Subject: Six-axis robot arm for our hire fleet

Hello,

We hire out machine-loading cells to workshops, by the week or the month. We need a six-axis robot arm on its own pedestal, with a tool changer, about 200 a year. Hirers are not careful: they drive arms into the ends of their travel, and our fitters then have a day to get the cell running again. Price matters, but so does a long life. Think of a solid middle-class machine.

The arm must carry 60 kg at the flange, tool included, with the load's centre up to 200 mm in front of the flange. Our cells are laid out for a reach of 1,959 mm from the upright axis to the wrist centre. It must serve machines all the way round, with no blind sector. It has to pick from pallets with the flange looking down 500 mm above the floor, 0.8 to 1.4 m out, and load with the flange level at 2.0 m height, 1.5 m out. No axis may be slower than 90°/s.

Our floor plates have eight M20 anchors on a 500 mm circle, in four pairs at 90°, with 22° between the two of a pair. The pedestal must stay within a 700 mm circle on the floor. Complete, the machine must weigh less than 700 kg, for our lifting gear.

Tools fit ISO 9409-1-100-6-M8. They need power, signals and 6 bar air, and must stay locked if the power fails. Our cabinets supply 400 V three-phase and hold the drives and controller; average draw may be 6 kW. Coolant mist and swarf are normal, so we ask for IP54.

A full-speed, full-load run into the end of travel on any of the first three axes may cost us a cheap part, never a main one. Any motor must be exchangeable on site without taking the arm apart.

Regards,
Fleet engineering

**Design reasoning**

Axes are A1 (upright) to A6 (flange). Link masses are estimates: upper arm 45 kg, forearm with its drives 72 kg, wrist 27 kg.

**1. Link lengths and shoulder height**

A2 stands 200 mm in front of A1. The upper arm is 800 mm, the forearm 950 mm with its axis 130 mm above the elbow. That gives 200 + 800 + √(950² + 130²) = 1,959 mm.

The 130 mm has a use. The wrist's Ø28 outer shaft must pass over the Ø218 wall round the A3 reducer, and 130 − 14 − 109 leaves 7 mm.

The wrist centre works between 635 mm (flange down at 500, plus 135) and 2,000 mm. The middle is about 1,320. An 800 mm pedestal puts A2 at 800 + 550 = 1,350 mm.

**2. Torque: the stretched arm decides**

The load is 589 N. At full stretch its centre lies 2.09 m from A2. Load, forearm, wrist and upper arm give 1,232 + 600 + 450 + 177 = 2,460 N m.

| Axis | Needed at rest, N m | Motor × ratio × efficiency, N m | Brake, N m |
|---|---|---|---|
| A2 | 2,460 | 19 × 171 × 0.85 = 2,760 | 5,470 |
| A3 | 1,030 | 9.5 × 156 × 0.85 = 1,260 | 2,180 |
| A4, A5 | 197 (589 N × 0.335 m) | 245, limited by the reducer | 470 |
| A6 | 0 with a centred load | 2.7 × 79 × 0.8 = 170, rated 160 | 470 |

A1 carries no weight torque. At full stretch it turns about 510 kg m², and its motor and gears, which run faster, count for about 275 more. The 6,000 N m peak brings that to 130°/s, or 2.27 rad/s, in 785 × 2.27 / 6,000 = 0.3 s.

A spring balancer at A2 would relieve the motor, but the motor already holds the arm. The balancer would add a wearing part and need swing room, so there is none.

**3. Wrist motors behind the elbow**

Motors at the wrist would need no long shafts. But the three weigh 13.7 kg. Moving them from 0.28 m behind the elbow to 0.95 m in front costs 13.7 × 9.81 × 1.23 = 165 N m, over half of A2's reserve of 300. They stay behind, and three concentric shafts run through the forearm.

- A4 and A6 use the same toothed belt: two 32-tooth pulleys, 130 mm apart, 2 × 130 + 32 × 5 = 420 mm. Each motor shifts 1 mm either way for tension.
- A5 drives the inner shaft directly through a sliding coupling. At peak it carries 600 / (80 × 0.8) = 9.4 N m; its Ø7.2 neck sees 128 MPa of shear before the notch, and an equivalent stress of 275 MPa with it, against an endurance of 400, so it is 42CrMo4, induction-hardened.
- In the fork, mitre gears and module 1.5 spur gears take A5 and A6 to their reducers. They share one grease room, which rules out belts there.
- Crossed roller bearings help the A4 and A5 reducers with tilting. At rest the load alone puts 589 × 0.57 = 336 N m on the A4 bearing, estimated good for 600, and 197 N m on the A5 bearing, estimated good for 320. Its maker must confirm both.

**4. A beam on one side**

The A3 motor stands out of the forearm to 340 mm from the middle plane. A second cheek would have to pass outside it. One hollow beam, 102 mm thick beside the forearm, leaves the elbow free to fold. It is ductile iron, over twice as stiff as aluminium in the same outline. The forearm, fork and tilt body are A356-T6, because their weight counts at A2 and A3.

**5. A full turn, with cables through the middle**

A motor on the A1 axis would block the cables' way. It stands beside the axis instead. A 36-tooth pinion drives a 134-tooth gear on a hollow reducer of 35.6, which makes 132.5 in all. The cables rise through a tube with 84 mm clear in its liners. About 1.1 m of them takes up ±185°, or 168° a metre, a twist that the cables' maker must confirm for a long life.

A fixed stop fails here. A Ø24 dog against a 24 mm post at 233 mm radius blocks 48/233 rad, or 12°, and leaves 348°. The stop is therefore a lever that the dog throws over, so A1 turns 370°.

**6. Crashes end in cheap parts**

The A1 lever is laser-cut S355 on one shoulder screw. It bends and is replaced. A2 and A3 meet polyurethane buffers, counted at 5.4 J/cm³ when squeezed to half height. The energies are estimates with the load's centre 200 mm beyond the flange, and count on the drive cutting its torque at the first touch.

| Stop | Arm brings | Stop takes |
|---|---|---|
| A1 lever | 2,020 J | 2,090 J |
| A2 front, Ø100 × 50 | 1,310 J | 2,120 J |
| A2 rear, Ø80 × 40 | 1,010 J | 1,086 J |
| A3, 70 × 28 × 46 | 397 J | 487 J |

**7. Pedestal and anchors**

A hard stop of the upright arm puts 7,000 N m at A2 and pushes sideways with about 4.4 kN at 1.35 m: 13 kN m at the floor. The worst anchor pulls 13 / (4 × 0.25) = 13 kN. A crash on the rear A2 buffer pulls harder: 1,010 J over 20 mm, 0.32 m from A2, makes 16 kN m on average and about 32 at its peak, or some 32 kN an anchor. An M20 of class 8.8 bears 147 kN, but the class of the floor plates' anchors and their hold in the floor must be asked of the buyer. A rolled 6 mm shell, Ø570, stands on a 15 mm ring. The anchors are reached through a door, and the cabinet's cables enter under its cover.

**8. Lines, tool and sealing**

Three differently coded sockets sit under a hood. Motor plugs come in M40, M23 and M17, so power and encoder cannot be swapped. Tool power, signals and the air for the changer's lock run in a Ø48 hose that glides in guides on the forearm. The bought changer, its adapter and the hose bracket weigh about 4 kg, which comes out of the 60. Its valve springs back to "lock", and a spring keeps its piston there if the air fails too.

Lip seals, O-rings and gaskets close the grease rooms. Weep holes drain the spaces between adapter seals and the A1 to A3 motors.

**Making 200 a year**

- Sand casting, then milling: base, column, upper arm, hood, forearm, fork, tilt body. Cores give the hollow shapes, and patterns suit this number. Most machined faces carry 3 mm of stock.
- Laser cutting, with rolling or bending where needed: pedestal, covers, sheet brackets, stop lever, gaskets.
- Turning: adapters, A4 housings, sleeves, shafts. The spur gears are 16MnCr5, hobbed, case-hardened and ground on the flanks by an outside firm.
- Sawn stock: hose-guide rods, the zero block of A1 and the angle that holds the cables above its tube.
- Bought: motors, reducers, bearings, belts, mitre gears, seals, buffers, hoses, changer.

**Assembly and service**

1. Weld and stress-relieve the pedestal, machine its top, paint it.
2. Join the A1 reducer, centre gear and cable tube to the column, then the base; set them on the pedestal and fit the A1 motor.
3. Fit the A2 drive and upper arm, then the forearm with its A3 drive.
4. Build up the A4 section. Fit the fork with its long shafts, then the tilt body, gears and cover.
5. Fit belts, motor plate and wrist motors; then tool, hose guide, cables and hood.
6. Fill with grease and set the zeros. For A1 to A5, reamed Ø6 holes on both links take a gauge, also after a motor change. The tool flange has no such hole, so A6 is set from its Ø8 pin.

**Check against the brief**

- 60 kg, centre 200 mm out: met at rest on every axis with estimated masses; A2 has 11 % in hand, but the hose guide takes part of it, and links 12 % heavier than estimated would take another 147 N m, so they must be weighed. Wrist bearings in hard stops: to be tested.
- Reach 1,959 mm: met. Both flange heights: met, within the ranges of A2, A3 and A5, which need 15 to 80°, −7 to 35° and ±18°.
- No blind sector: met, 370°.
- 90°/s: met; A2 is slowest at 105°/s.
- Anchors: met, with eight Ø22 holes on a 500 mm circle, in four pairs 22° apart. Floor circle: met, under 600 mm with the door's screws. The hood reaches about 550 mm from the axis, but starts 500 mm up.
- Under 700 kg: met on estimates of 541 kg, and about 605 kg counted by volume; to be weighed.
- ISO flange: met on the arm, and the changer's tool side repeats its face, as an M60 thread there would call for an adapter on every tool. The load's centre may lie only 200 mm out, and a tool side of 140 mm would end at 210. This one is 42 mm long, so its face stands 22 + 48 + 42 = 112 mm in front of the flange and leaves 88 mm. Room for wide tools: missed; the tool hose and its lines loop out to about 250 mm, and pass in front of the face about 90 mm from its middle. They must stay behind it; the place of their clamp and their bends, clear of the fork over the whole travel of A5, are to be worked out, and any added weight comes out of the 60 kg. Power and signals: met, with 24 V and 2 A. Air: missed; it works the changer's lock and goes no further, so pneumatic tools need another line. It must run from the tool socket to a self-closing coupling in the changer; its bore, and its room in the A1 tube and the tool hose, are to be worked out. Locked without power: met by the valve. If the air fails as well, a spring keeps the changer's piston forward. The locking balls rest on the straight part of the piston, so the load cannot push it back, and the spring only has to hold the piston's own 110 g against shaking. A dropped load could hurt someone, so this is to be tested under full load before release.
- 400 V: met. 6 kW average: to be tested on a real cycle. The motors' ratings add up to 22 kW, so the controller may have to limit the cycle.
- IP54: to be tested.
- Crash stops: all three are to be tested, as the A1 lever has only 3 % in hand and the rear A2 buffer 7 %. If the A1 drive cuts its torque just 5 ms late, 6,000 × 2.27 × 0.005 = 68 J more use up nearly all of the lever's 70. So the drives' cut-off time must be worked out before release, and a stronger lever and a larger rear buffer drawn if it is too long. At 140°/s A3 would bring 555 J, about 70 J more than its buffer takes, so its drive is limited to 110°/s over the whole travel, which costs a little cycle time. The weight that sinks as the buffer gives way brings 1,030 × 0.023 / 0.166 = 143 J of the 555 at any speed, so (555 − 143) × (110 / 140)² + 143 = 397 J are left, and the buffer has 23 % in hand.
- Motor exchange: met for A1 and A4 to A6, missed for A2 and A3 until the arm can be propped; each motor comes off outward with four screws and two plugs. The brake goes with it, so a bolt-on prop for A2 and A3 must come with the machine, sized for their 2,460 and 1,030 N m. A motor can fail in any position, and the arm may then tip forward or back; where the prop grips the column, upper arm and forearm is to be worked out. Before a motor of A4 to A6 comes off, the tool must be taken off, as its weight can swing the wrist down. Spare A2 and A3 motors need their input gear bonded on beforehand, and the grease there is drained before the old motor comes out, and the A4 and A6 belts are tensioned afresh.
- Middle price: not costed. Long life and repair within a day: to be tested.

Other weak spots: the motors stand bare to knocks, and need guards that are not in the model yet. A4 to A6 have no mechanical stops, so only the controller guards them and the tool hose. With the tool hose fitted, A4 + A6 must stay within 180° of the hose's rest position. Outside flank grinding is specified but untried. Repeatability is not in the brief and must be measured; the wrist's gear play, though divided by about 80, adds to it.

The model that follows has no prop, no air line for the tools and no way for the tool hose behind the changer's face. The prop holds up the arm's release, because the arm could fall on someone; so do the air line and the hose's way, which the cells cannot do without.

design.py (build123d, millimetres) builds the pieces and their assembly, and ends with product, the parts list, where each made piece names the folder of its shop programs. Part 1 of 5:

FILE: design.py
"""Six-axis jointed arm, 60 kg and 1959 mm, on a round pedestal, with hose guide and tool changer."""
import math
from collections import namedtuple
from contextlib import contextmanager
from functools import cache

from build123d import *


# ---------------------------------------------------------------- sizes
# Axes. The arm points toward -x; each link has its own frame, with y along A2.
SHOULDER_X, SHOULDER_Z = -200, 275  # A2 from the column's underside
UPPER_ARM, OFFSET, FOREARM, FLANGE = 800, 130, 950, 135
POSE = dict(A1=45, A2=-17, A3=-1.5, A4=0, A5=86, A6=-20)
RANGE = dict(A1=(-185, 185), A2=(-90, 120), A3=(-184, 67), A4=(-360, 360), A5=(-120, 120), A6=(-360, 360))

STOCK = 3  # on machined faces of castings
CORED = 50  # how much smaller the seats of the motors' adapters are cast
LEAD = 0.6  # chamfer at seats
FIT = 0.04  # play of a spigot, off the shaft
WIDE_FIT = 0.2  # the same, for the spigots of A1
TIGHT = 0.02  # of a bearing in its seat
K5 = 0.01  # the mean interference of a k5 journal in a fast bearing; their standing rings sit line to line (J6)
KEYED = 0.04  # play of a hub on a motor's keyed shaft
BACKLASH, A1_BACKLASH = 0.03, 0.04  # of each spur gear, in the wrist and at A1; the flanks are ground after hardening to grade 5 of ISO 1328
SPLINE_MODULE, SPLINE_PLAY, RUN_OUT = 0.5, 0.015, 6  # the wrist's hubs sit on involute splines, whose hob runs out in a relief
NECK_RADIUS = {10: 2, 12: 1}  # in the reliefs of the solid shafts, which at peak torque bear 275 and 165 MPa with their notch, against an endurance of 400
SNAP = {9: (8.6, 12.4, 1), 11: (10.5, 14.5, 1), 12: (11.5, 15.5, 1), 19: (18, 22.6, 1.2), 20: (19, 23.6, 1.2), 25: (23.9, 29.9, 1.2), 27: (25.6, 31.6, 1.2), 28: (26.6, 33, 1.5), 50: (48.5, 53.1, 1.5)}  # snap rings in the grooves of DIN 471, that of 50 to the light series SW: groove, outside, thick
BORE_SNAP = {28: (29.4, 24.6, 1.2), 32: (33.7, 28.5, 1.2), 52: (53.5, 48.9, 1.5)}  # and in those of DIN 472, the largest of the light series SB: groove, inside, thick
SHIM = 0.5  # the middle one of the shims, in steps of 0.05, that set the bevel gears' mesh
ZERO_D, ZERO_DEEP = 6, 7
PITCH = {4: 0.7, 5: 0.8, 6: 1, 8: 1.25, 10: 1.5, 12: 1.75, 16: 2, 20: 2.5}  # ISO 261
CLEAR = {4: 4.5, 5: 5.5, 6: 6.6, 8: 9, 10: 11, 12: 13.5, 16: 17.5, 20: 22}  # ISO 273
HEAD = {4: (7, 3), 5: (8.5, 4), 6: (10, 5), 8: (13, 6), 10: (16, 8), 12: (18, 10), 16: (24, 14), 20: (30, 17)}  # ISO 4762: head, key
PIN_L = {6: 14, 8: 28, 10: 20, 12: 20}  # locating pins, half in each piece
PLUG, FILLER, PLUG_PITCH = 16, 12, 1.5  # grease plugs
SPOT_D, SPOT = 19, 1  # the spot face on which a filler plug seals in a round wall
SKIN = 2  # cut off a casting under the head of a screw
WEEP_D = 4  # drains the dry room between a seal and its motor
CORD, GROOVE = 2, (1.6, 3)  # O-rings on spigots: squeezed a fifth in a groove of that depth and width
RING_LEAD = 1  # a side, at 30 degrees, where an adapter's O-ring enters a casting

# Pedestal, base and hood
PEDESTAL_D, PEDESTAL_H, PEDESTAL_WALL = 570, 800, 6
FOOT_T, TOP_T, TOP_SPIGOT_D, TOP_SPIGOT_H = 15, 23, 420, 2
PEDESTAL_WINDOW = (110, 560, 690)  # wide, from, to: the way of the cabinet's cables
DOOR_ANGLE, DOOR_HALF, DOOR_Z, DOOR_GAP, DOOR_LAP = 99, 22, (40, 360), 60, 4  # the way to the floor anchors, in degrees and heights; the cables pass under its cover
TRIM_T, TRIM_LEG, TRIM_GRIP = 2, 10, 0.2  # the rubber profile on the edges that those cables pass, and how far each leg is spread
BASE_H, BASE_FLANGE, BASE_TOP_D, BASE_CEILING = 165, 18, 400, 145
FOOT_R, FOOT_ANGLES = 250, [a + b for a in (45, 135, 225, 315) for b in (-11, 11)]
DOWEL_AT, BASE_ZERO = (0, -250), (207, 303.75)  # the zero holes of A1: radius and angle
BASE_EARTH, BASE_CLAMP_X = Vector(80, 138, BASE_CEILING), 158
# A1 turns more than once round, so its stop is a lever that the dog on the column throws over; it bends to take up a crash
DOG_R, DOG_ANGLE, DOG_D = 233, 270, 24
DOG_FOOT_D, DOG_FOOT_H = 36, 12  # the dog is a screw's head, on a foot that spreads its tilting moment
LEVER_R, LEVER_Z, LEVER_T, LEVER_TILT = 222.5, 50, 25, 16
LEVER = [(18.5, -20, 19), (28, 70, 0), (12.5, 222, 9.5)]  # half width, height and corner radius of its foot, its knee and its tip
PORT_X, PORT_HALF, PORT_TOP, PORT_MID = 287, 104, 142, 82
HOOD_X, HOOD_WALL, HOOD_SEAT = 237, 6, 157
HOOD_SCREWS = [(257, y) for y in (-70, 0, 70)]
SOCKET_Y, SOCKET_PITCH = (-56, 0, 56), 84
PLATE_SCREWS = [(y, PORT_MID + z) for y in (-92, 92) for z in (-45, 45)]

# Column
RING_H = 110  # the A1 reducer, from the base to the column
BOWL = [(-STOCK, -245, 245, 245), (70, -270, 246, 248), (140, -299, 247, 251), (210, -325, 248, 252), (280, -340, 248, 252), (360, -344, 248, 252), (440, -344, 248, 252)]  # z, front, rear, half width
BOWL_WALL, DECK, DOME_CEILING, DOME, RIM, FILLET = 10, 24, 42, 52, 60, 8
CROWN_D, CROWN, CROWN_BORE, CENTRE_BEARING = 176, 82, 104, (120, 150, 16)  # the boss on the dome, for the centre gear's bearing and the seals
RIM_THREADS = [a for a in range(0, 360, 45) if a != DOG_ANGLE]  # for more dogs, which limit A1
DRUM_R, OPENING_R, DRUM_FACE, DRUM_FLOOR = 156, 138, 52, -65
WINDOWS = [[(-20, 264), (-88, 146), (16, 108)], [(4, 290), (98, 190), (44, 92)], [(114, 190), (82, 121), (160, 121)]]
BOSS_X, BOSS_Y, BOSS_Z = 64, -253, (26, 42, 58)
A1_MODULE, A1_PINION, A1_WHEEL, A1_MOTOR_ANGLE = 2, 36, 134, -22.5
A1_SEAT, A1_MOTOR_Z, GEAR_Z, GEAR_W = 104, 188, 18, 20
A2_MOTOR_Y, A3_MOTOR_Y = -110, -100
BRACKET_SCREWS, COLUMN_CLAMP, TWIN = [(188, 70), (212, 70)], (294, 70), 52  # TWIN: from hose to hose
RISER_Y, RISER_Z, RISER_SCREWS = 52, 118, [(-33, 67), (33, 67)]  # the angle that holds the cables over the A1 tube
CABLE_SEAL_T = 6  # how deep the cables' seal sits in the crown
PAST = 2  # degrees from the end of a range to its stop
Buffer = namedtuple("Buffer", "d h stud along y")  # along: how far up the arm's flank it meets it
BUFFERS = {"Rear buffer": Buffer(80, 40, 12, 320, 153), "Front buffer": Buffer(100, 50, 16, 100, 150)}
OVERRUN = 16  # degrees past the front buffer's touch in which the arm stays clear of the column; half the buffer's height is 12.5
A1_RISE, PINION_CAP = 6, 42  # of the A1 adapter's spigot; the cap that keeps the grease out of the pinion's bore
PINION_BEARING = (50, 80, 16)  # the pinion hangs in it by a snap ring
PINION_RING = A1_SEAT - A1_RISE + PINION_BEARING[2] - (GEAR_Z - 2)  # from the pinion's lower face to that ring

# Upper arm
ARM_NEAR, ARM_MID, ARM_FAR, ARM_WALL, ARM_PAD = 100, 153, 205, 7, 96
HUB_R, HUB_PLATE, HUB_OPENING, HUB_RELIEF = (150, 104), (124, 120), (210, 142), (104, 64)  # shoulder, elbow
STOP_R, BLOCK_HALF, BLOCK_Y = (190, 166), 10.5, 80  # the blocks with the zero holes; the upper one meets the buffers of A3
ARM_HOLES, COVER_T = (255, 610), 6  # the way to the earth screw, and that of the tool's lines
ARM_EARTH = Vector(0, 122, ARM_HOLES[0])

# Forearm
NECK_X, REAR_X, PLATE_T, SPACER_T = -493, 150, 15, 40
SIDE_NEAR, SIDE_FAR, ELBOW_R, RECESS_R, ELBOW_FACE, ELBOW_FLOOR = -88, 72, 128, 108, 62, -48
FORE_ROWS = [(-489, -79, 79, 51, 209, 78, 78), (-470, -83, 77, 50, 209, 73, 70), (-435, -88, 74, 47, 208, 68, 44), (-398, -88, 72, 39, 208, 64, 26), (-55, -88, 72, -113, 208, 64, 26),
             (40, -88, 70, -100, 208, 62, 26), (100, -92, 66, -66, 206, 50, 22), (REAR_X + STOCK, -104, 61, -50, 187, 14, 14)]  # x, y0, y1, z0, z1, upper and lower radius
EAR_ROWS = [(5, -80, -30, 104, 150, 20), (40, -122, -30, 88, 172, 30), (75, -156, -30, 78, 182, 26), (110, -191, -30, 74, 185, 18), (REAR_X + STOCK, -200, -30, 74, 185, 14)]  # x, y0, y1, z0, z1, radius
EAR_Y = -189
POCKETS = [[(-262, -6), (-122, 66), (-112, -72)], [(-392, 70), (-268, 104), (-256, 14)]]
SIDE_PADS, POCKET_SCREW = [(-462, (-12, 12)), (-274, (0,))], (-284, 52)  # x, holes
PAD, PAD_Y, PAD_SCREW, LUG_Y, LUG_L = (70, 28, 46), 87.5, 16, 101, 40
LUG_HALF, LUG_ROOT, LUG_RIB_END = 27, 38, 84  # their ribs end inside the elbow's ring
CABLE_OUT, CABLE_OVAL = (-206, 70), (72, 56)
BUNDLE, BUNDLE_R = [(CABLE_OUT[0] - 3, SIDE_NEAR + 8, CABLE_OUT[1]), (-158, -129, 72), (-110, -140, 77)], 11.5  # the cables on the forearm's side, tied at their middle point, and the circle on which they lie
CABLE_IN, TUNNEL_WALL = (-240, 80), 7  # a cast tunnel takes the cables across the forearm, apart from the shafts and their closed room
HATCH_X, HATCH_L, HATCH_W = -325, 150, 100
HATCH_RIM, HATCH_GASKET, HATCH_GASKET_SET = 16, 2, 1.6  # the gasket free and squeezed
WRIST_MOTORS = dict(A4=(-130, OFFSET), A5=(0, OFFSET), A6=(-50, 10))  # y, z; 130 apart for belts AT5-420
MOTOR_PLATE = [(-188, 76), (-188, 184), (58, 184), (58, -48), (-102, -48), (-102, 76)]
MOTOR_PLATE_SCREWS = [(-65, 176), (-74, 84), (20, 58), (50, 130), (-181, 130), (-50, -39)]
BELT_SET = 1  # how far the motors of A4 and A6 can be shifted each way to tension their belts
BULKHEAD_X, BELT_X, PULLEY_W = 99, dict(A4=101, A6=126), 20
A4_BEARING_X = BULKHEAD_X - 6  # the rear face of the outer shaft's bearing, which lies between a shoulder and a snap ring
# The A4 motor's pulley runs in two bearings of its own, in a holder that is sunk into the motor plate and shifts with the motor
HOLDER_D, HOLDER_T, HOLDER_L, HOLDER_BEARING = 55, 7, 42, (25, 47, 12)
HOLDER_SEATS = (-HOLDER_L, -19)  # the front faces of its bearings, from the motor's face
BELT_WINDOWS, BELT_WINDOW_D = [(-68, 155), (-50, 75)], 22  # over one run of each belt, to guide it and to pluck it for its tension

# Black A4 section, as x in the forearm
BODY_X, SEAT_X, NOSE_X, HUB_X, ROOT_X = -532, -570, -655, -733, -748
BODY_D, NECK_D, NOSE_D, HUB_BORE, CIRCLE_R, CIRCLE_N = 155, 130, 128, 82, 71.5, 18
NECK_WEB, NECK_GROOVE, NOSE_SPIGOT, NOSE_GROOVE = 20, 44, 133, -3.5  # what closes the grease room of A4
NOSE_BEARING, NOSE_SEAL = (90, 106, 8), (95, 115, 12)  # in the nose, round the hub
NOSE_FLOOR, NOSE_PLAY = 22, 0.5  # from the nose's face to the shoulder behind that bearing; its end play to the hub's shoulder

# Wrist; the fork's x runs back from A5
FORK_R, CHEEK_OUT, CHEEK_IN, FAR_IN, FAR_FLOOR, FAR_OUT = 62, -118, -86, 69, 77, 114
FORK_ROOT, PAD_X, CHEEK_SUNK = FOREARM + ROOT_X, 63, 13
SPUR_MODULE, SPUR_PINION, SPUR_IDLER, SPUR_W = 1.5, 33, 41, 10
SPUR_Y, SPUR_LIP, SPACER = dict(A6=87, A5=100), 1.5, 5  # the two rows of spur gears in the far cheek
SPUR_HUB = 2  # on a gear that holds a bearing, for the snap ring's groove
IDLER_X = SPUR_MODULE * (SPUR_PINION + SPUR_IDLER) / 2
CROSS_X = dict(A5=2 * IDLER_X, A6=2 * IDLER_X + SPUR_MODULE * SPUR_PINION)
BEVEL_MODULE, BEVEL_TEETH, BEVEL_TOE, BEVEL_BACK, SHAFT_END = 1.5, 26, 15.4, 31, 12.5  # from the apex
JOURNAL, COLLAR_D, THRUST_T = 20 + K5, 23.6, 5.5  # the k5 seats of the sleeves' bearings, and what bears on their inner rings; the thrust bearing behind the A5 bevel gear
STEADY_RING, STEADY_AT, STEADY_PLAY = (9.6, 12.7, 10), (350, 680), 0.2  # the rings that guide the A5 shaft in the A6 tube: bore, outside and width; their grooves from the apex; their end play
SLEEVE_D, SLEEVE_SCREW, SLEEVE_FLANGE, SLEEVE_FLAT = 45, 31.5, 6, 23
SLEEVE_L = dict(long=FAR_FLOOR + SHIM + SLEEVE_FLANGE - BEVEL_BACK, short=33)
SLEEVE_SCREWS, SLEEVE_GROOVE = [(0, -SLEEVE_SCREW), (0, SLEEVE_SCREW)], 10.5  # the groove from the sleeve's outer end
SHORT_SEAT = BEVEL_BACK + SLEEVE_L["short"] - SLEEVE_FLANGE - SHIM  # from the apex to the face that carries a short sleeve
FORK_SPIGOT = CROSS_X["A6"] + SHORT_SEAT - FORK_ROOT
NOSE_WALL = (CROSS_X["A5"] + 10.5, SHAFT_END - 1)  # x and y of the corner that carries the bearing in front of the A5 bevel gear
IDLER_SCREWS, IDLER_FLANGE = [(0, -17), (0, 17)], 9
PILOT_COLLAR, PILOT_SUNK, PILOT_IN = 40, 9, 4
GASKET, GASKET_SET = 1, 0.8  # free and squeezed
FORK_SCREWS = (51, (45, 90, 135, 225, 270, 315), 144)  # radius, angles, x under the heads
COVER_SCREWS = [(-53, 0), (-15, 51), (-15, -51), (85, 47), (85, -47), (172, 41.5), (172, -41.5)]
HAND_NEAR, HAND_FAR, HAND_NOSE = -54, 62, 82
TILT_BEARING, TILT_SEAL = (45, 70, 10), (45, 70, 8)  # in the tilt body's far side
FLANGE_D, FLANGE_R, FLANGE_PILOT = 125, 50, 63  # ISO 9409-1-100-6-M8
FLANGE_SCREWS = (39, [a + b for a in (60, 180, 300) for b in (-18, 0, 18)], 6)  # between its pilot and its threads

# Hose guide
HOSE_D, HOSE_PITCH, CLAMP_H, CAP_H, CLAMP_SCREW = 48, 15, 36, 8, 33
INSERT_L, INSERT_SQUEEZE = 20, 1  # the rubber inserts by which the clamps in the base and over the A1 tube grip the bare cables, and their oversize
GLIDE = 3  # play of the hose in its guides on the forearm
FITTING_BORE, FITTING_H, FITTING_SCREW, FITTING_APART = 44, 40, 38, 62  # the swivel fittings in which the hoses end
HOSE_BEND = 3 * HOSE_D  # the least radius of the loops that flex, at shoulder and elbow
GROMMET_HOLE = 50  # in the elbow cover
ROD_D, ROD_Y, ROD_Z, ROD_FEET, CROSS_ROD_X = 30, 25, 250, (-203, 87), -405
ROD_SPAN, CROSS_ROD_SPAN = (CROSS_ROD_X + 18, 218), (-252, 52)
HOSE_Y, HOSE_CLAMPS, SHEET = -25, (-528, -270), 6
BRACKET_X, BRACKET_W, BRACKET_RADIUS, BRACKET_CLAMP_Z = 145, 50, 9, 74
BRACKET_BORE, BRACKET_RING = 101, (56.5, (13, 120, 240, 347))  # it lies on the tool adapter round the changer, where it passes the fork at both ends of A5; its screws
VALVE, VALVE_SCREWS = ((96, 130), (-22, 22), (SHEET, 50)), [(113, -14), (113, 14)]

# Bought drives
Motor = namedtuple("Motor", "side length flange pilot circle screw shaft shaft_length key")
LARGE, MEDIUM = Motor(163, 250, 14, 155, 95, 12, 32, 58, 10), Motor(116, 240, 11, 110, 65, 8, 24, 50, 8)
SMALL, SHORT = Motor(88, 215, 9, 80, 50, 6, 14, 30, 5), Motor(88, 185, 9, 80, 50, 6, 14, 30, 5)
RATING_PLATES = {LARGE: [(40, 161, 179)], SMALL: [(36, 51, 101), (36, 168, 185)]}  # wide, from, to
# z runs from the output face inward. case: its ends and its flange; stages: ends of output plate, discs, hold plate, planets; pin: the dowel's radius and size
Reducer = namedtuple("Reducer", "d body spigot case carrier stages bore crank case_screws out_screws pin")
FOURS, PAIRS = [a + b for a in (0, 120, 240) for b in (-33, -11, 11, 33)], [a + b for a in (0, 120, 240) for b in (-22, 22)]
RV1 = Reducer(440, 392, 370, (12, 77, 110, 120), 320, (34, 74, 98, 112), 132.1, (104, 30), (207, [11.25 + 22.5 * k for k in range(16)], 12), (125, FOURS, 16), (140, 12))
RV2 = Reducer(310, 262, 262, (10, 22, 48, 86), 224, (36, 70, 100, 116), 40, (64, 30), (143, [11.25 + 22.5 * k for k in range(16)], 12), (82, FOURS, 16), (96, 12))
RV3 = Reducer(238, 200, 200, (8, 18, 38, 66), 170, (28, 54, 78, 91), 30, (48, 22), (109.5, range(15, 360, 30), 10), (58, FOURS, 12), (72, 10))
# The wrist's have one stage: 80 pins, discs of 79 lobes, and their cams on a hollow input shaft in bearings of its own
RVW = Reducer(132, 110, 110, (2, 20, 32, 42), 92, (16, 30, 40, 42), 38, (33, 6), (60.5, range(0, 360, 30), 5), (33, PAIRS, 8), (29, 6))
WRIST_PINS, WRIST_INPUT, WRIST_INPUT_SEAT, WRIST_SPLINE = 80, 35, 47, 20
# Motor adapters on A2 and A3: flange, its thickness, body, height, spigot, bolt circle's radius, screws, coupling, seal, the angle of the weep hole
Adapter = namedtuple("Adapter", "d t body h spigot circle angles hub seal weep")
ADAPTER2 = Adapter(242, 14, (210, 210), DRUM_FLOOR - A2_MOTOR_Y, 180, 113, [22.5 + 45 * k for k in range(8)], 50, 72, 90)
ADAPTER3 = Adapter(206, 10, (158, 150), ELBOW_FLOOR - A3_MOTOR_Y, 140, 87, range(0, 360, 60), 38, 62, 270)
A1_ADAPTER_SCREWS, ELBOW_PLUGS = (58, (45, 135, 225, 315)), (89, (90, 270))
BEARINGS = {"607": (7, 19, 6), "6001": (12, 28, 8), "6903": (17, 30, 7), "6804": (20, 32, 7), "6005": HOLDER_BEARING, "60-28": (28, 52, 12), "4510": TILT_BEARING, "6010": PINION_BEARING, "9008": NOSE_BEARING, "61824": CENTRE_BEARING}
CROSSED = ("4510", "9008")
WIDE_CLEARANCE = ("6804", "6005", "6010")  # C3: their fits take about 12 microns of 13 to 28, and of 18 to 36 in the largest
SHIELDED = ("6903", "6804", "6005", "60-28")  # these run in the forearm's dry room too, so they bring their own grease; the shields are left out

X, Y, Z = Vector(1, 0, 0), Vector(0, 1, 0), Vector(0, 0, 1)
CORNERS, SIX = (45, 135, 225, 315), range(30, 360, 60)
CIRCLE = [360 * k / CIRCLE_N for k in range(CIRCLE_N)]


# ---------------------------------------------------------------- drawing aids
def polar(r, angles):
    return [(r * math.cos(math.radians(a)), r * math.sin(math.radians(a))) for a in angles]


def on_x(x, points, at=(0, 0)):
    return [Vector(x, at[0] + u, at[1] + v) for u, v in points]


def on_y(y, points, at=(0, 0)):
    return [Vector(at[0] + u, y, at[1] + v) for u, v in points]


def on_z(z, points, at=(0, 0)):
    return [Vector(at[0] + u, at[1] + v, z) for u, v in points]


def side(y):
    """The plane at y on which a sketch has the link's x and z."""
    return Plane.XZ.offset(-y)


def rod(d, at, way, length):
    return Solid.make_cylinder(d / 2, length, Plane(at, z_dir=way))


def cone(d0, d1, at, way, length):
    return Solid.make_cone(d0 / 2, d1 / 2, length, Plane(at, z_dir=way))


def block(xs, ys, zs):
    return Solid.make_box(xs[1] - xs[0], ys[1] - ys[0], zs[1] - zs[0], Plane((xs[0], ys[0], zs[0])))


def outline(points, radius=0):
    """A closed outline through (u, v) or (u, v, corner radius)."""
    corners, edges = [], []
    for before, p, after in zip([points[-1], *points], points, [*points[1:], points[0]]):
        c, r = Vector(*p[:2]), p[2] if len(p) > 2 else radius
        a, b = (Vector(*before[:2]) - c).normalized(), (Vector(*after[:2]) - c).normalized()
        half = math.radians(a.get_angle(b)) / 2
        corners.append((c + a * (r / math.tan(half)), c + (a + b).normalized() * (r / math.sin(half) - r), c + b * (r / math.tan(half))) if r else (c,))
    for corner, following in zip(corners, [*corners[1:], corners[0]]):
        edges += [Edge.make_three_point_arc(*corner)] if len(corner) > 1 else []
        edges.append(Edge.make_line(corner[-1], following[0]))
    return Wire(edges)


def oblong(u0, u1, v0, v1, radius=0, lower=None):
    lower = radius if lower is None else lower
    return outline([(u0, v0, lower), (u1, v0, lower), (u1, v1, radius), (u0, v1, radius)])


def belt_line(r0, r1, length):
    """The outline round two circles, the second one length up the v axis."""
    s = (r0 - r1) / length
    c = math.sqrt(1 - s * s)
    a, b, d, e = (r0 * c, r0 * s), (r1 * c, length + r1 * s), (-r1 * c, length + r1 * s), (-r0 * c, r0 * s)
    return Wire([Edge.make_line(a, b), Edge.make_three_point_arc(b, (0, length + r1), d), Edge.make_line(d, e), Edge.make_three_point_arc(e, (0, -r0), a)])


def prism(wire, plane, length):
    return Solid.extrude(plane * Face(wire), plane.z_dir * length)


def boss(d, foot, top, radius=FILLET):
    """A round boss along z, with a fillet where it stands on the face at foot."""
    toe = d / 2 + radius + 1
    return Solid.revolve(Plane.XZ * Face(outline([(0, foot - 1), (toe, foot - 1), (toe, foot), (d / 2, foot, radius), (d / 2, top), (0, top)])), 360, Axis.Z)


def hollow_y(r, y0, y1, at=(0, 0), corners=(FILLET, FILLET)):
    """A round room along y, with fillets in its two corners."""
    return Pos(at[0], 0, at[1]) * Solid.revolve(Face(outline([(0, y0), (r, y0, corners[0]), (r, y1, corners[1]), (0, y1)])), 360, Axis.Y)


def radial(angle, r, z):
    """The upright plane that looks outward at this angle, with its v upward."""
    way = Vector(polar(1, [angle])[0])
    return Plane(way * r + Z * z, x_dir=Z.cross(way), z_dir=way)


def round_wheels(wheels):
    """The outline round wheels (u, v, radius), which are listed anticlockwise."""
    normals = [math.degrees(math.atan2(b[1] - a[1], b[0] - a[0]) - math.acos((a[2] - b[2]) / math.dist(a[:2], b[:2]))) for a, b in zip(wheels, [*wheels[1:], wheels[0]])]
    wraps = [[(u + du, v + dv) for du, dv in polar(r, (on, on + (off - on) % 360 / 2, off))] for (u, v, r), on, off in zip(wheels, [normals[-1], *normals], normals)]
    return Wire([edge for wrap, after in zip(wraps, [*wraps[1:], wraps[0]]) for edge in (Edge.make_three_point_arc(*wrap), Edge.make_line(wrap[2], after[0]))])


def lofted(sections, ruled=True):
    return Solid.make_loft([plane * wire for plane, wire in sections], ruled)


def teeth(module, count, thin=BACKLASH, deeper=0):
    """An involute spur gear of 20 degrees, with a tooth on the x axis."""
    pitch = module * count / 2
    base, root, tip = pitch * math.cos(math.radians(20)), pitch - 1.25 * module + deeper, pitch + module + deeper
    involute = lambda r: math.tan(t := math.acos(min(base / r, 1))) - t
    half = lambda r: math.degrees((math.pi * module / 2 - thin) / (2 * pitch) + involute(pitch) - involute(r))
    foot = base if base - root > module / 2 else root  # under the base circle the flanks are radial
    radii, edges = (foot, (max(root, base) + tip) / 2, tip), []
    for k in range(count):
        a = 360 * k / count
        rise, fall = ([polar(r, [a + way * half(r)])[0] for r in radii] for way in (-1, 1))
        gap = list(dict.fromkeys([fall[0], *polar(root, (a + half(root), a + 360 / count - half(root))), *polar(foot, [a + 360 / count - half(root)])]))
        edges += [Edge.make_three_point_arc(*rise), Edge.make_line(rise[2], fall[2]), Edge.make_three_point_arc(*fall[::-1]), *map(Edge.make_line, gap, gap[1:])]
    return Face(Wire(edges))


# ---------------------------------------------------------------- machined features
CUTS = []  # the features of the pieces built so far; each piece's programs are written from its own
WAITING = []


def profile(*points):
    """Half the section of a turned piece: (diameter, z), or (diameter, z, chamfer)."""
    line = []
    for before, p, after in zip([points[-1], *points], points, [*points[1:], points[0]]):
        c = Vector(p[0] / 2, p[1])
        line += [c + (Vector(q[0] / 2, q[1]) - c).normalized() * p[2] for q in (before, after)] if len(p) > 2 else [c]
    CUTS.append(dict(kind="turn", points=[(p.X, p.Y) for p in line]))
    return Plane.XZ * Face(Wire.make_polygon(line))


def take(tools):
    if WAITING:
        WAITING[-1] += tools if isinstance(tools, list) else [tools]
    else:
        add(tools, mode=Mode.SUBTRACT)


@contextmanager
def machining():
    """The features of a casting, which are taken off together."""
    WAITING.append([])
    yield
    take(WAITING.pop())


def drilled(points, way, d, depth, head=None):
    """Through holes; head is a counterbore's diameter and depth."""
    CUTS.append(dict(kind="drill", points=points, way=way, d=d, depth=depth, head=head))
    take([rod(d, p - way, way, depth + 2) for p in points])
    if head:
        take([rod(head[0], p - way, way, head[1] + 1) for p in points])


def core_hole(p, way, d, depth, point=140):
    return [rod(d, p, way, depth), cone(d, 0, p + way * depth, way, d / 2 / math.tan(math.radians(point / 2)))]


def tapped(points, way, m, depth, through=False, pitch=None):
    """Threads of that depth; a blind one is drilled three pitches deeper."""
    pitch = pitch or PITCH[m]
    core = round(m - pitch + 0.01, 1)
    CUTS.append(dict(kind="tap", points=points, way=way, d=m, depth=depth, through=through, pitch=pitch, core=core))
    take([rod(m, p - way, way, depth + 1 + through) for p in points])
    if not through:
        take([s for p in points for s in core_hole(p, way, core, depth + 3 * pitch)])


def reamed(points, way, d, depth, through=True, point=140):
    CUTS.append(dict(kind="ream", points=points, way=way, d=d, depth=depth, through=through))
    take([rod(d, p - way, way, depth + 1 + through) for p in points])
    if not through:
        take([s for p in points for s in core_hole(p, way, d - 0.2, depth + 0.5, point)])


def bored(at, way, d, depth, cored=0, lead=LEAD):
    """A round seat with a flat floor and a lead-in; cored is the hole that is there before."""
    at = Vector(at)
    CUTS.append(dict(kind="bore", points=[at], way=way, d=d, depth=depth, cored=cored, lead=lead))
    take(rod(d, at, way, depth))
    if lead:
        take(cone(d + 2 * lead, d, at, way, lead))


def faced(points, way, d, inner=0, stock=STOCK):
    """Round or ring-shaped faces through these points."""
    points = [Vector(p) for p in points]
    CUTS.append(dict(kind="face", points=points, way=way, d=d, inner=inner, stock=stock))
    take([rod(d, p, -way, stock + 1) - rod(inner, p, -way, stock + 1) if inner else rod(d, p, -way, stock + 1) for p in points])


def spot_faced(at, way):
    """The flat for a filler plug, with its floor at this point."""
    CUTS.append(dict(kind="spot", points=[at], way=way, d=SPOT_D, stock=SPOT))
    take(rod(SPOT_D, at, -way, SPOT + 1))


def led_in(at, way, d):
    """The slope on which an O-ring enters a seat that is bored from its other end."""
    at, deep = Vector(at), RING_LEAD / math.tan(math.radians(30))
    CUTS.append(dict(kind="lead", points=[at], way=way, d=d, depth=deep))
    take(cone(d + 2 * RING_LEAD, d - RING_LEAD, at, way, 1.5 * deep))


def recessed(at, way, size):
    """The groove of a snap ring in a casting's bore; the ring lies on its far wall, at this point."""
    floor, _, thick = BORE_SNAP[size]
    CUTS.append(dict(kind="recess", points=[at], way=way, d=floor, bore=size, wide=thick + 0.15))
    take(rod(floor, at, -way, thick + 0.15))


def milled(wire, floor, height, tool):
    """A pocket of that outline, which stands on the plane floor."""
    CUTS.append(dict(kind="pocket", wire=floor * wire, points=[floor.origin], way=-floor.z_dir, height=height, tool=tool))
    take(prism(wire, floor, height))


def seated(at, way, d, depth):
    """A small reamed seat with a flat floor."""
    CUTS.append(dict(kind="ream", points=[at], way=way, d=d, depth=depth - 0.7, through=False, floor=depth))
    take([rod(d, at - way, way, depth + 0.3), rod(d - 0.2, at, way, depth)])


def groove(d, floor, z0, z1, what):
    CUTS.append(dict(kind="groove", d=d, floor=floor, z0=z0, z1=z1, what=what))
    take(rod(d + 1, (0, 0, z0), Z, z1 - z0) - rod(floor, (0, 0, z0), Z, z1 - z0))


def grooved(d, z):
    """The groove of an O-ring, round a spigot for a bore of d."""
    deep, wide = GROOVE
    groove(d, d - 2 * deep, z - wide / 2, z + wide / 2, "groove for the O-ring")


def ring_groove(size, z, way):
    """For a snap ring that lies against z, on that side of it."""
    floor, _, thick = SNAP[size]
    groove(size + 1, floor, *sorted((z, z + way * (thick + 0.1))), "groove for the snap ring")


def bore_groove(size, z):
    """For a snap ring in a bore, over a bearing that ends at z."""
    floor, _, thick = BORE_SNAP[size]
    CUTS.append(dict(kind="groove", d=size, floor=floor, z0=z, z1=z + thick + 0.1, what="groove for the snap ring"))
    take(rod(floor, (0, 0, z), Z, thick + 0.1))


def necked(d, floor, z0, z1, radius):
    """A relief with a radius in both its corners."""
    CUTS.append(dict(kind="groove", d=d, floor=floor, z0=z0, z1=z1, radius=radius, what="rounded relief for the hob"))
    take(Solid.revolve(Plane.XZ * Face(outline([(floor / 2, z0, radius), (d / 2 + radius, z0), (d / 2 + radius, z1), (floor / 2, z1, radius)])), 360, Axis.Z))


def hobbed(module, count, z0, z1, thin=BACKLASH):
    CUTS.append(dict(kind="teeth", module=module, teeth=count, z0=z0, z1=z1, thin=thin))
    take(rod(module * (count + 6), (0, 0, z0), Z, z1 - z0) - Solid.extrude(Plane.XY.offset(z0) * teeth(module, count, thin, 0), Z * (z1 - z0)))


def spline_teeth(d):
    """Their tips lie a quarter of a millimetre under the shaft, so that bearings and seals pass over them."""
    return round((d - 0.5) / SPLINE_MODULE) - 2


def spline_blank(d, shoulder, end, journal=0):
    """The profile from a spline's end to the lead-in of the shaft behind it."""
    return [(d - 0.5, end, 0.5), (d - 0.5, shoulder), (journal or d, shoulder + math.copysign(0.8, shoulder - end))]


def splined(d, shoulder, end, collar=0):
    way = math.copysign(1, end - shoulder)
    start = shoulder + way * RUN_OUT * (2 if collar else 1)
    if d in NECK_RADIUS:
        necked(collar or d, d - 2.8, *sorted((shoulder, start + way * (NECK_RADIUS[d] - 1))), NECK_RADIUS[d])
    else:
        groove(d, d - 3, *sorted((shoulder, start)), "relief for the hob")
    hobbed(SPLINE_MODULE, spline_teeth(d), *sorted((start, end)), SPLINE_PLAY)


def spline_bore(d, z0, z1):
    return Solid.extrude(Plane.XY.offset(z0) * teeth(SPLINE_MODULE, spline_teeth(d), 0, SPLINE_MODULE / 4), Z * (z1 - z0))


def pin_hole(rv, at, way, through=0):
    """For the dowel that clocks a reducer's output; at gives the place of a point in its face."""
    r, d = rv.pin
    reamed(at([(-r, 0)]), way, d, through or PIN_L[d] / 2 + 1, bool(through))


# ---------------------------------------------------------------- pedestal, base and hood
def make_foot_ring():
    with BuildPart() as ring:
        with BuildSketch():
            Circle(PEDESTAL_D / 2)
            Circle(200, mode=Mode.SUBTRACT)
            with Locations(polar(FOOT_R, FOOT_ANGLES)):  # floor anchors M20, tightened through the door
                Circle(CLEAR[20] / 2, mode=Mode.SUBTRACT)
        extrude(amount=FOOT_T)
    return ring.part


def sector(middle, half, z0, z1):
    return prism(outline([(0, 0), *polar(PEDESTAL_D, (middle - half, middle + half))]), Plane.XY.offset(z0), z1 - z0)


DOOR_SCREWS = [(DOOR_ANGLE + way * (DOOR_HALF + DOOR_LAP / 2), z) for way in (-1, 1) for z in (DOOR_Z[0] + DOOR_GAP + 20, DOOR_Z[1] - 10)]  # angle, height
DOOR_COVER = (DOOR_Z[0] + DOOR_GAP, DOOR_Z[1] + 20)


def make_pedestal_shell():
    wide, low, high = PEDESTAL_WINDOW
    with BuildPart() as shell:
        with BuildSketch():
            Circle(PEDESTAL_D / 2)
            Circle(PEDESTAL_D / 2 - PEDESTAL_WALL, mode=Mode.SUBTRACT)
        extrude(amount=PEDESTAL_H - TOP_T - FOOT_T)
        take([sector(0, math.degrees(wide / PEDESTAL_D), low - FOOT_T, high - FOOT_T), sector(DOOR_ANGLE, DOOR_HALF, DOOR_Z[0] - FOOT_T, DOOR_Z[1] - FOOT_T)])
        for angle, z in DOOR_SCREWS:
            face = radial(angle, PEDESTAL_D / 2, z - FOOT_T)
            tapped([face.origin], -face.z_dir, 6, PEDESTAL_WALL, True)
    return shell.part


def make_door_cover():
    low, high = DOOR_COVER
    with BuildPart() as cover:
        with BuildSketch(Plane.XY.offset(low)):
            Circle(PEDESTAL_D / 2 + 3)
            Circle(PEDESTAL_D / 2, mode=Mode.SUBTRACT)
        extrude(amount=high - low)
        add(sector(0, DOOR_HALF + DOOR_LAP, low, high), mode=Mode.INTERSECT)
        for angle, z in DOOR_SCREWS:
            face = radial(angle - DOOR_ANGLE, PEDESTAL_D / 2 + 3, z)
            take(rod(7, face.origin + face.z_dir, -face.z_dir, 5))
    return cover.part


def make_top_plate():
    with BuildPart() as plate:
        with BuildSketch(Plane.XY.offset(-TOP_T)):
            Circle(PEDESTAL_D / 2)
            Circle(165, mode=Mode.SUBTRACT)
        extrude(amount=TOP_T + TOP_SPIGOT_H)
        faced([(0, 0, 0)], -Z, PEDESTAL_D + 6, TOP_SPIGOT_D - WIDE_FIT, TOP_SPIGOT_H)
        tapped(on_z(0, polar(FOOT_R, FOOT_ANGLES)), -Z, 20, TOP_T, True)
        reamed(on_z(0, [DOWEL_AT]), -Z, 12, TOP_T)
    return plate.part


def scallop(r, half, corner):
    inner, outer = polar(r, (-half, 0, half)), polar(330, (half, 0, -half))
    face = Face(Wire([Edge.make_three_point_arc(*inner), Edge.make_line(inner[2], outer[0]), Edge.make_three_point_arc(*outer), Edge.make_line(outer[2], inner[0])]))
    return face.fillet_2d(corner, face.vertices()).outer_wire()


LEVER_ANGLE = DOG_ANGLE - 180
PIVOT = radial(LEVER_ANGLE, LEVER_R, LEVER_Z)


@cache
def base_skin():
    r, floor, top = PEDESTAL_D / 2, BASE_FLANGE + STOCK, BASE_H + 4 + STOCK
    with BuildPart() as skin:
        revolve(Plane.XZ * Face(outline([(0, -STOCK), (r + 0.2, -STOCK), (r - 0.3, floor + 3, 5), (BASE_TOP_D / 2, top), (0, top)])), Axis.Z)
        for half, angles in ((25, CORNERS), (13, (90, 180, 270))):
            pocket = lofted([(Plane.XY.offset(floor), scallop(214, half, 16)), (Plane.XY.offset(top + 1), scallop(196, half + 2, 16))])
            pocket = pocket.fillet(5, pocket.faces().sort_by(Axis.Z)[0].edges())
            take([pocket.rotate(Axis.Z, a) for a in angles])
        # the rib under the zero block, and the socket of the stop lever
        add(lofted([(Plane.XY.offset(z), oblong(190, out, -half, half, 4)) for z, out, half in ((floor - 1, 220, 15), (top, 216, 11))]).rotate(Axis.Z, BASE_ZERO[1]))
        knee = Vector(*LEVER[1][:2]).rotate(Axis.Z, -LEVER_TILT)
        vee = lambda low, half, back: (Plane.XY.offset(LEVER_Z + low), oblong(LEVER_R - back, 300, -half, half))
        socket = lofted([(Plane.XY.offset(z), oblong(190, out, -half, half, 6)) for z, out, half in ((floor - 1, 256, 79), (LEVER_Z + knee.Y, 252, 75))])
        add(socket.rotate(Axis.Z, LEVER_ANGLE))
        take(lofted([vee(-22, 20.5, 0.5), vee(-5, 21, 0.9), vee(knee.Y, knee.X, 2.4), vee(knee.Y + 25, knee.X + 12, 3)]).rotate(Axis.Z, LEVER_ANGLE))
        add(lofted([(Plane.XY.offset(z), oblong(150, PORT_X, -half, half, 6)) for z, half in ((-STOCK, PORT_HALF), (PORT_TOP, PORT_HALF - 3))]))
    return skin.part


@cache
def base_casting():
    with BuildPart() as casting:
        add(base_skin())
        revolve(Plane.XZ * Face(outline([(0, -10), (204, -10), (188, BASE_CEILING - STOCK, 14), (72, BASE_CEILING - STOCK), (72, 200), (0, 200)])), Axis.Z, mode=Mode.SUBTRACT)
        take(prism(oblong(-80, 80, PORT_MID - 46, PORT_MID + 46, 10), Plane.YZ.offset(120), 200))
        take(prism(oblong(120, PORT_X - 20, 14 - PORT_HALF, PORT_HALF - 14, 10), Plane.XY.offset(-10), PORT_MID + 56))
    return casting.part


def make_base():
    r, angles, m = RV1.out_screws
    with BuildPart() as base:
        add(base_casting())
        with machining():
            drilled(on_z(BASE_FLANGE + STOCK, polar(240, (45, 180, 278))), -Z, 9, BASE_FLANGE + 2 * STOCK)  # they hold it while it is machined
            drilled(on_z(BASE_H + 4 + STOCK, polar(100, (60, 180, 300))), -Z, 9, BASE_H - BASE_CEILING + 4 + 2 * STOCK)  # they hold it likewise
            faced([(0, 0, BASE_H + 4)], -Z, BASE_TOP_D + 10, 140)
            bored((0, 0, BASE_H + 4), -Z, RV1.carrier, 4, 140)
            bored((0, 0, BASE_H), -Z, 156, BASE_H - BASE_CEILING + STOCK + 1, 140, 0)
            drilled(on_z(BASE_H, polar(r, angles)), -Z, CLEAR[m], BASE_H - BASE_CEILING + STOCK)
            faced(on_z(BASE_FLANGE, polar(FOOT_R, FOOT_ANGLES)), -Z, 36)
            faced([(0, 0, 0)], Z, PEDESTAL_D + 50, 390)
            bored((0, 0, 0), Z, TOP_SPIGOT_D, TOP_SPIGOT_H + 1, 396)
            faced(on_z(BASE_CEILING, polar(r, angles)), Z, 28)
            drilled(on_z(0, polar(FOOT_R, FOOT_ANGLES)), Z, CLEAR[20], BASE_FLANGE + STOCK)
            reamed(on_z(0, [DOWEL_AT]), Z, 12, BASE_FLANGE + STOCK)
            tapped(on_z(PORT_TOP, HOOD_SCREWS), -Z, 8, PORT_TOP - PORT_MID - 46, True)
            tapped(on_x(PORT_X, PLATE_SCREWS), -X, 6, 14)
            faced([BASE_EARTH], Z, 36)  # bare metal for the earth terminal
            tapped([BASE_EARTH], Z, 6, 11)
            tapped(on_z(BASE_CEILING - STOCK, [(BASE_CLAMP_X, -CLAMP_SCREW), (BASE_CLAMP_X, CLAMP_SCREW)]), Z, 6, 10)
            pin_hole(RV1, lambda p: on_z(BASE_H, p), -Z)
            faced(on_z(BASE_H + 4, polar(BASE_ZERO[0], BASE_ZERO[1:])), -Z, 32)
            reamed(on_z(BASE_H + 4, polar(BASE_ZERO[0], BASE_ZERO[1:])), -Z, ZERO_D, ZERO_DEEP, False)
            tapped([PIVOT.origin - PIVOT.z_dir], -PIVOT.z_dir, 12, 28, True)
            reamed([PIVOT.origin - PIVOT.z_dir], -PIVOT.z_dir, 16, 13, False, 118)  # the screw's shoulder seats on its floor, and leaves the lever 0.5 of play
    return base.part


def make_stop_lever():
    with BuildPart() as lever:
        extrude(Face(outline([*LEVER, *[(-u, v, r) for u, v, r in LEVER[::-1]]])), amount=LEVER_T, dir=Z)
        drilled([Vector(0, 0, LEVER_T)], -Z, 16.5, LEVER_T)
    return lever.part


def make_dog_foot():  # its flats lie between the reducer's case and the column's edge
    with BuildPart() as foot:
        revolve(profile((16.5, 0), (DOG_FOOT_D, 0, 0.5), (DOG_FOOT_D, 3), (DOG_D, DOG_FOOT_H - 4), (DOG_D, DOG_FOOT_H), (16.5, DOG_FOOT_H, LEAD)), Axis.Z)
        for angle in (0, 180):
            milled(oblong(-22, 22, -11, 11, 6.5), radial(angle, DOG_D / 2, 4), (DOG_FOOT_D - DOG_D) / 2, 12)
    return foot.part


ZERO_BLOCK, ZERO_SCREWS = (28, 15, 20), [(-8.5, 0), (8.5, 0)]  # wide, high, deep
ZERO_SEAT = radial(BASE_ZERO[1], RV1.body / 2 - 1, RV1.case[0] + 8)  # on the A1 reducer


def make_zero_block():
    wide, high, deep = ZERO_BLOCK
    with BuildPart() as part:
        with BuildSketch():
            Rectangle(wide, high)
        extrude(amount=deep)
        drilled(on_z(deep, ZERO_SCREWS), -Z, CLEAR[4], deep)
        reamed([Vector(0, high / 2, BASE_ZERO[0] - ZERO_SEAT.origin.dot(ZERO_SEAT.z_dir))], -Y, ZERO_D, high)
    return part.part


def make_connector_plate():
    with BuildPart() as plate:
        with BuildSketch():
            with Locations((0, PORT_MID)):
                RectangleRounded(2 * PORT_HALF - 6, 108, 6)
            with Locations([(y, PORT_MID) for y in SOCKET_Y]):
                RectangleRounded(36, 68, 3, mode=Mode.SUBTRACT)
            with Locations(PLATE_SCREWS):
                Circle(CLEAR[6] / 2, mode=Mode.SUBTRACT)
        extrude(amount=SHEET)
        tapped(on_z(SHEET, [(y, PORT_MID + s * SOCKET_PITCH / 2) for y in SOCKET_Y for s in (-1, 1)]), -Z, 4, SHEET, True)
    return plate.part


def hood_body(wall):
    """The wide box with its chamfered end, and the spine that slopes down to the pedestal; the wall thickens toward the open side."""
    box = [(HOOD_X, 151, -90, 155, 14), (412, 147, -86, 149, 14), (452, 108, -78, 138, 14)]  # x, half width, bottom, top, radius
    spine = [(262, 76, -296, 146, 14), (536, 70, -124, 122, 14), (548, 58, -108, 108, 12)]
    insets = [(0.2 * wall, 1.25 * wall), (0.4 * wall, 0.95 * wall), (0.9 * wall, 0.5 * wall)]  # along x, across
    section = lambda x, half, z0, z1, r, back, inset: (Plane.YZ.offset(x - back), oblong(inset - half, half - inset, z0 + inset, z1 - inset, r - inset))
    box, spine = (lofted([section(*row, *inset) for row, inset in zip(rows, insets)]) for rows in (box, spine))
    return box + spine

@cache
def hood_casting():
    with BuildPart() as casting:
        add(hood_body(0))
        add(prism(oblong(-92, 92, -300, -80, 8), Plane.YZ.offset(HOOD_X), 70) & rod(PEDESTAL_D + 4 + 2 * HOOD_WALL, (0, 0, -320), Z, 320))  # its lip along the pedestal
        take(hood_body(HOOD_WALL))
        add(block((HOOD_X, PORT_X), (-90, 90), (PORT_TOP, HOOD_SEAT)))
        take(rod(PEDESTAL_D + 4, (0, 0, -320), Z, 320 + BASE_FLANGE + 8))
    return casting.part


def make_hood():
    with BuildPart() as hood:
        add(hood_casting())
        drilled(on_z(HOOD_SEAT, HOOD_SCREWS), -Z, CLEAR[8], HOOD_SEAT - PORT_TOP, (HEAD[8][0] + 2, SKIN))
    return hood.part


# ---------------------------------------------------------------- column
A2_AT = (SHOULDER_X, SHOULDER_Z)
A1_MOTOR_AT = polar(A1_MODULE * (A1_PINION + A1_WHEEL) / 2, [A1_MOTOR_ANGLE])[0]
# The inlet of the grease of A1, and inlet and outlet of that of A2: place, the way out, wall
COLUMN_PLUGS = [(Vector(0, -118, DOME), Z, 10)] + [(Vector(SHOULDER_X, -8, SHOULDER_Z) + way * DRUM_R, way, 15) for way in on_y(0, polar(1, (32, 212)))]


def flank_stop(way, buffer, past=PAST):
    """The seat of the buffer that the upper arm's rear (1) or front (-1) flank meets just past the end of its range."""
    slope = math.degrees(math.asin((HUB_R[0] - HUB_R[1]) / UPPER_ARM))
    return Plane(Location((SHOULDER_X, buffer.y, SHOULDER_Z), (0, way * (past - slope) - RANGE["A2"][way < 0], 0)) * Location((way * (HUB_R[0] + buffer.h), 0, buffer.along), (0, -way * 90, 0)))


REAR_BUFFER, FRONT_BUFFER = BUFFERS.values()
A2_STOPS = [flank_stop(1, REAR_BUFFER), flank_stop(-1, FRONT_BUFFER)]
DRUM_TOP = SHOULDER_Z + DRUM_R - 4
FEED_PAD, FEED_PAD_D = Vector(-126, 126, 74), 60  # a level place for the riser that feeds the front buffer's boss


def bowl(inset):
    return lofted([(Plane((front / 2 + rear / 2, 0, z)), Wire(Edge.make_ellipse((rear - front) / 2 - inset + 0.01, half - inset))) for z, front, rear, half in BOWL], False)


def round_y(r, y0, y1, at=(0, 0)):
    return rod(2 * r, (at[0], y0, at[1]), Y, y1 - y0)


def flared_web(y, r):
    """A wall of 12 round y, with fillets into the deck and into the drum of radius r."""
    flare = lambda at: [(at - 2, y - 7 - FILLET), (at, y - 7 - FILLET), (at, y - 6, FILLET), (at + 400, y - 6), (at + 400, y + 6), (at, y + 6, FILLET), (at, y + 7 + FILLET), (at - 2, y + 7 + FILLET)]
    foot = prism(outline([(v, u, *rest) for u, v, *rest in flare(DECK)]), Plane.YZ.offset(-400), 400) & block((-400, 0), (-300, 300), (0, 100))
    return foot + Pos(SHOULDER_X, 0, SHOULDER_Z) * Solid.revolve(Face(outline(flare(r))), 360, Axis.Y)


@cache
def column_casting():
    crest = outline([(-420, -STOCK), (270, -STOCK), (270, 100), (213, 100, 30), (-96, 420, 95), (-200, 418), *[(SHOULDER_X + u, SHOULDER_Z + v) for u, v in polar(143, range(105, 200, 15))], (-420, 237)])
    saddle = Wire([Edge.make_spline([(-372, 20), (-360, -46), (-348, -80), (-326, -110), (-288, -162), (-205, -224), (-120, -247), (-30, -251)]), *Wire.make_polygon([(-30, -251), (-30, 70), (-372, 70), (-372, 20)], close=False).edges()])
    drum = outline([(0, -300), (DRUM_R - 11, -300), (DRUM_R, -20), (DRUM_R, DRUM_FACE + STOCK), (0, DRUM_FACE + STOCK)])
    web = outline([(-360, DECK - 1), (-95, DECK - 1), (-52, 250), (-360, 250)])
    with BuildPart() as casting:
        # the bowl, high on the motor's side and low where the upper arm passes
        add(bowl(0))
        add(prism(crest, side(5), 300).fuse(prism(crest, side(44), 40) & block((-430, -100), (0, 50), (-10, 300)), block((-400, 300), (-300, 300), (-STOCK, RIM))), mode=Mode.INTERSECT)
        inside = (bowl(BOWL_WALL) & block((-400, 300), (-300, 300), (DECK, 435))).solid()
        take(inside.fillet(FILLET, inside.faces().sort_by(Axis.Z)[0].edges()))
        take([prism(outline(window, 11), side(-165), 120) for window in WINDOWS])
        # the drum of A2, its collar and the two webs that carry it
        add(Pos(SHOULDER_X, 0, SHOULDER_Z) * Solid.revolve(Face(drum), 360, Axis.Y) & prism(saddle, Plane.XY, 500))
        for y, r in ((24, DRUM_R - 0.3), (DRUM_FLOOR + 9, DRUM_R - 2.2)):
            add(prism(web, side(y + 20), 40) & flared_web(y, r) & bowl(BOWL_WALL / 2))
        take(hollow_y(OPENING_R, -300, DRUM_FLOOR - STOCK, A2_AT))
        take([round_y(RV2.body / 2 - STOCK, 0, 60, A2_AT), hollow_y(DRUM_R - 14, DRUM_FLOOR + 20, 10, A2_AT), round_y((ADAPTER2.spigot - CORED) / 2, -80, 0, A2_AT)])
        take(rod(70, (SHOULDER_X + 100, -125, SHOULDER_Z - 70), (10, 0, -7), 60))  # for the motor's cables
        take(block((-300, -100), (-300, 100), (DRUM_TOP, 450)))  # the flat for the mastering gauge
        # the dome over the centre gear, and the bosses
        add([boss(304, DECK, DOME), boss(CROWN_D, DOME, CROWN), (Pos(*A1_MOTOR_AT) * boss(144, DECK, A1_SEAT + STOCK)) & rod(486, (0, 0, 0), Z, 120), rod(36, (*polar(DOG_R - 6, [DOG_ANGLE])[0], 20), Z, 18)])
        rear, front = A2_STOPS
        add([cone(REAR_BUFFER.d + 3, REAR_BUFFER.d + 9, rear.origin, -rear.z_dir, 74), cone(FRONT_BUFFER.d + 3, FRONT_BUFFER.d + 9, front.origin, -front.z_dir, 100) & cone(486, 720, (0, 0, -STOCK), Z, 100)])
        add(cone(FEED_PAD_D, FEED_PAD_D + 4, FEED_PAD, -Z, FEED_PAD.Z - DECK + 1))
        take(cone(FRONT_BUFFER.d + 9, FRONT_BUFFER.d + 33, front.origin, front.z_dir, FRONT_BUFFER.h))  # room for it to bulge
        take(prism(oblong(-30, 110, -60, 60), flank_stop(-1, FRONT_BUFFER._replace(h=1), PAST + OVERRUN), 40))
        add(prism(oblong(-52, -4, 12, 96, 10), Plane.YZ.offset(238), 12) - bowl(BOWL_WALL / 2))  # rear pad
        add(prism(oblong(172, 226, 54, 86, 10), Plane.XY.offset(20), RIM + 2 + STOCK - 20))
        add([lofted([(side(y), oblong(x - half, x + half, BOSS_Z[0] - half, BOSS_Z[2] + half, half - 0.5)) for y, half in ((-233, 18), (BOSS_Y - STOCK, 13))]) for x in (-BOSS_X, BOSS_X)])
        add([prism(oblong(x - 13, x + 13, 4, RIM - 4, 12), side(-BOSS_Y), 20) for x in (-BOSS_X, BOSS_X)])  # feet to lie on while it is machined
        take([hollow_y(142, -10, DOME_CEILING, corners=(0, 4)).rotate(Axis.X, 90), rod(CENTRE_BEARING[1] - 10, (0, 0, 0), Z, DOME_CEILING + 12), rod(RV1.spigot - 2 * STOCK, (0, 0, -10), Z, 23), rod(72, (*A1_MOTOR_AT, 11), Z, 126)])
        take(cone(152, 216, (*A1_MOTOR_AT, A1_SEAT + STOCK + 1), Z, 40) + rod(216, (*A1_MOTOR_AT, A1_SEAT + STOCK + 41), Z, 60))  # room for the A1 adapter
    return casting.part


def make_column():
    seat, drum = Vector(*A1_MOTOR_AT, A1_SEAT), Vector(SHOULDER_X, DRUM_FACE, SHOULDER_Z)
    with BuildPart() as column:
        add(column_casting())
        with machining():
            faced([(0, 0, 0)], Z, 500, RV1.spigot - 10)
            bored((0, 0, 0), Z, RV1.spigot, 11, RV1.spigot - 2 * STOCK)
            tapped(on_z(0, polar(*RV1.case_screws[:2])), Z, 12, DECK + 4)
            faced([seat], -Z, 151, 68)
            bored(seat, -Z, 90, A1_RISE + 0.2, 68)  # its floor keeps the pinion's bearing in
            bored(seat - Z * A1_RISE, -Z, 77.5, A1_SEAT - A1_RISE - 14, 72, 0)
            tapped(on_z(A1_SEAT, polar(*A1_ADAPTER_SCREWS), A1_MOTOR_AT), -Z, 10, 21)
            _, wide, deep = CENTRE_BEARING
            bored((0, 0, DOME_CEILING), Z, wide, deep)
            bored((0, 0, DOME_CEILING + deep), Z, wide - 12, 2, lead=0)
            bored((0, 0, DOME_CEILING + deep + 2), Z, 120, 8)
            bored((0, 0, DOME_CEILING + deep + 10), Z, CROWN_BORE, CROWN - DOME_CEILING - deep - 9, lead=0)
            tapped(on_z(CROWN, RISER_SCREWS), -Z, 6, 11.5)
            tapped(on_z(0, polar(DOG_R, [DOG_ANGLE])), Z, 16, 26)
            tapped(on_z(0, polar(DOG_R, RIM_THREADS)), Z, 12, 15)
            reamed(on_z(DRUM_TOP, [(SHOULDER_X, 20), (SHOULDER_X, 40)]), -Z, ZERO_D, ZERO_DEEP, False)
            milled(oblong(166, 234, 48, 92, 9), Plane.XY.offset(RIM + 2), STOCK + 1, 16)
            tapped(on_z(RIM + 2, BRACKET_SCREWS), -Z, 6, 17)
            faced([drum], -Y, 2 * DRUM_R + 4, RV2.body - 10)
            bored(drum, -Y, RV2.body, 43, RV2.body - 2 * STOCK)
            bored((SHOULDER_X, DRUM_FLOOR + 20, SHOULDER_Z), -Y, ADAPTER2.spigot, 24, ADAPTER2.spigot - CORED, 0)
            tapped(on_y(DRUM_FACE, polar(*RV2.case_screws[:2]), A2_AT), -Y, 12, 28)
            for stop, buffer in zip(A2_STOPS, BUFFERS.values()):
                tapped([stop.origin], -stop.z_dir, buffer.stud, 20)
            faced([(SHOULDER_X, DRUM_FLOOR, SHOULDER_Z)], Y, ADAPTER2.d + 2, ADAPTER2.spigot - 4)
            led_in((SHOULDER_X, DRUM_FLOOR, SHOULDER_Z), Y, ADAPTER2.spigot)
            tapped(on_y(DRUM_FLOOR, polar(ADAPTER2.circle, ADAPTER2.angles), A2_AT), Y, 8, 20, True)
            for x in (-BOSS_X, BOSS_X):
                milled(oblong(x - 18, x + 18, BOSS_Z[0] - 18, BOSS_Z[2] + 18, 9), side(BOSS_Y), STOCK + 1, 16)
            tapped(on_y(BOSS_Y, [(x, z) for x in (-BOSS_X, BOSS_X) for z in BOSS_Z]), Y, 8, 11)
            for at, way, wall in COLUMN_PLUGS:
                tapped([at], -way, PLUG, wall, True, PLUG_PITCH)
    return column.part


TUBE_GROOVE, A1_GROOVE, ADAPTER_GROOVE, TUBE_TOP = 12, -3, -4, CROWN - 10


def make_cable_tube():
    top = RING_H + TUBE_TOP
    with BuildPart() as tube:
        revolve(profile((92, -6, 1), (150, -6, 0.5), (150, 0, 0.5), (100 - FIT, 0), (100 - FIT, top, 1), (92, top, 1)), Axis.Z)
        grooved(100, TUBE_GROOVE)
        drilled(on_z(-6, polar(66, CORNERS)), Z, CLEAR[5], 6)
    return tube.part


def make_centre_gear():
    tip = A1_MODULE * (A1_WHEEL + 2)
    with BuildPart() as gear:
        revolve(profile((132, 0, LEAD), (tip, 0, 0.5), (tip, GEAR_W, 0.5), (236, GEAR_W), (228, 12), (132, 12, LEAD)), Axis.Z)
        hobbed(A1_MODULE, A1_WHEEL, 0, GEAR_W, A1_BACKLASH)
        drilled(on_z(12, polar(76, SIX)), -Z, CLEAR[6], 12)
    return gear.part


def make_a1_pinion():
    tip, top = A1_MODULE * (A1_PINION + 2), A1_MOTOR_Z - 8 - (GEAR_Z - 2)
    with BuildPart() as pinion:
        revolve(profile((LARGE.shaft + KEYED, 5, LEAD), (PINION_CAP, 5), (PINION_CAP, 0, LEAD), (tip, 0, 0.5), (tip, GEAR_W + 4, 0.5), (56, GEAR_W + 4), (56, A1_SEAT - 6 - (GEAR_Z - 2)), (50 + K5, A1_SEAT - 6 - (GEAR_Z - 2)), (50 + K5, top, 1), (LARGE.shaft + KEYED, top, LEAD)), Axis.Z)
        ring_groove(PINION_BEARING[0], PINION_RING, 1)
        hobbed(A1_MODULE, A1_PINION, 0, GEAR_W + 4, A1_BACKLASH)
        take(block((0, LARGE.shaft / 2 + 3.3), (-LARGE.key / 2, LARGE.key / 2), (0, top)))  # keyway DIN 6885
    return pinion.part
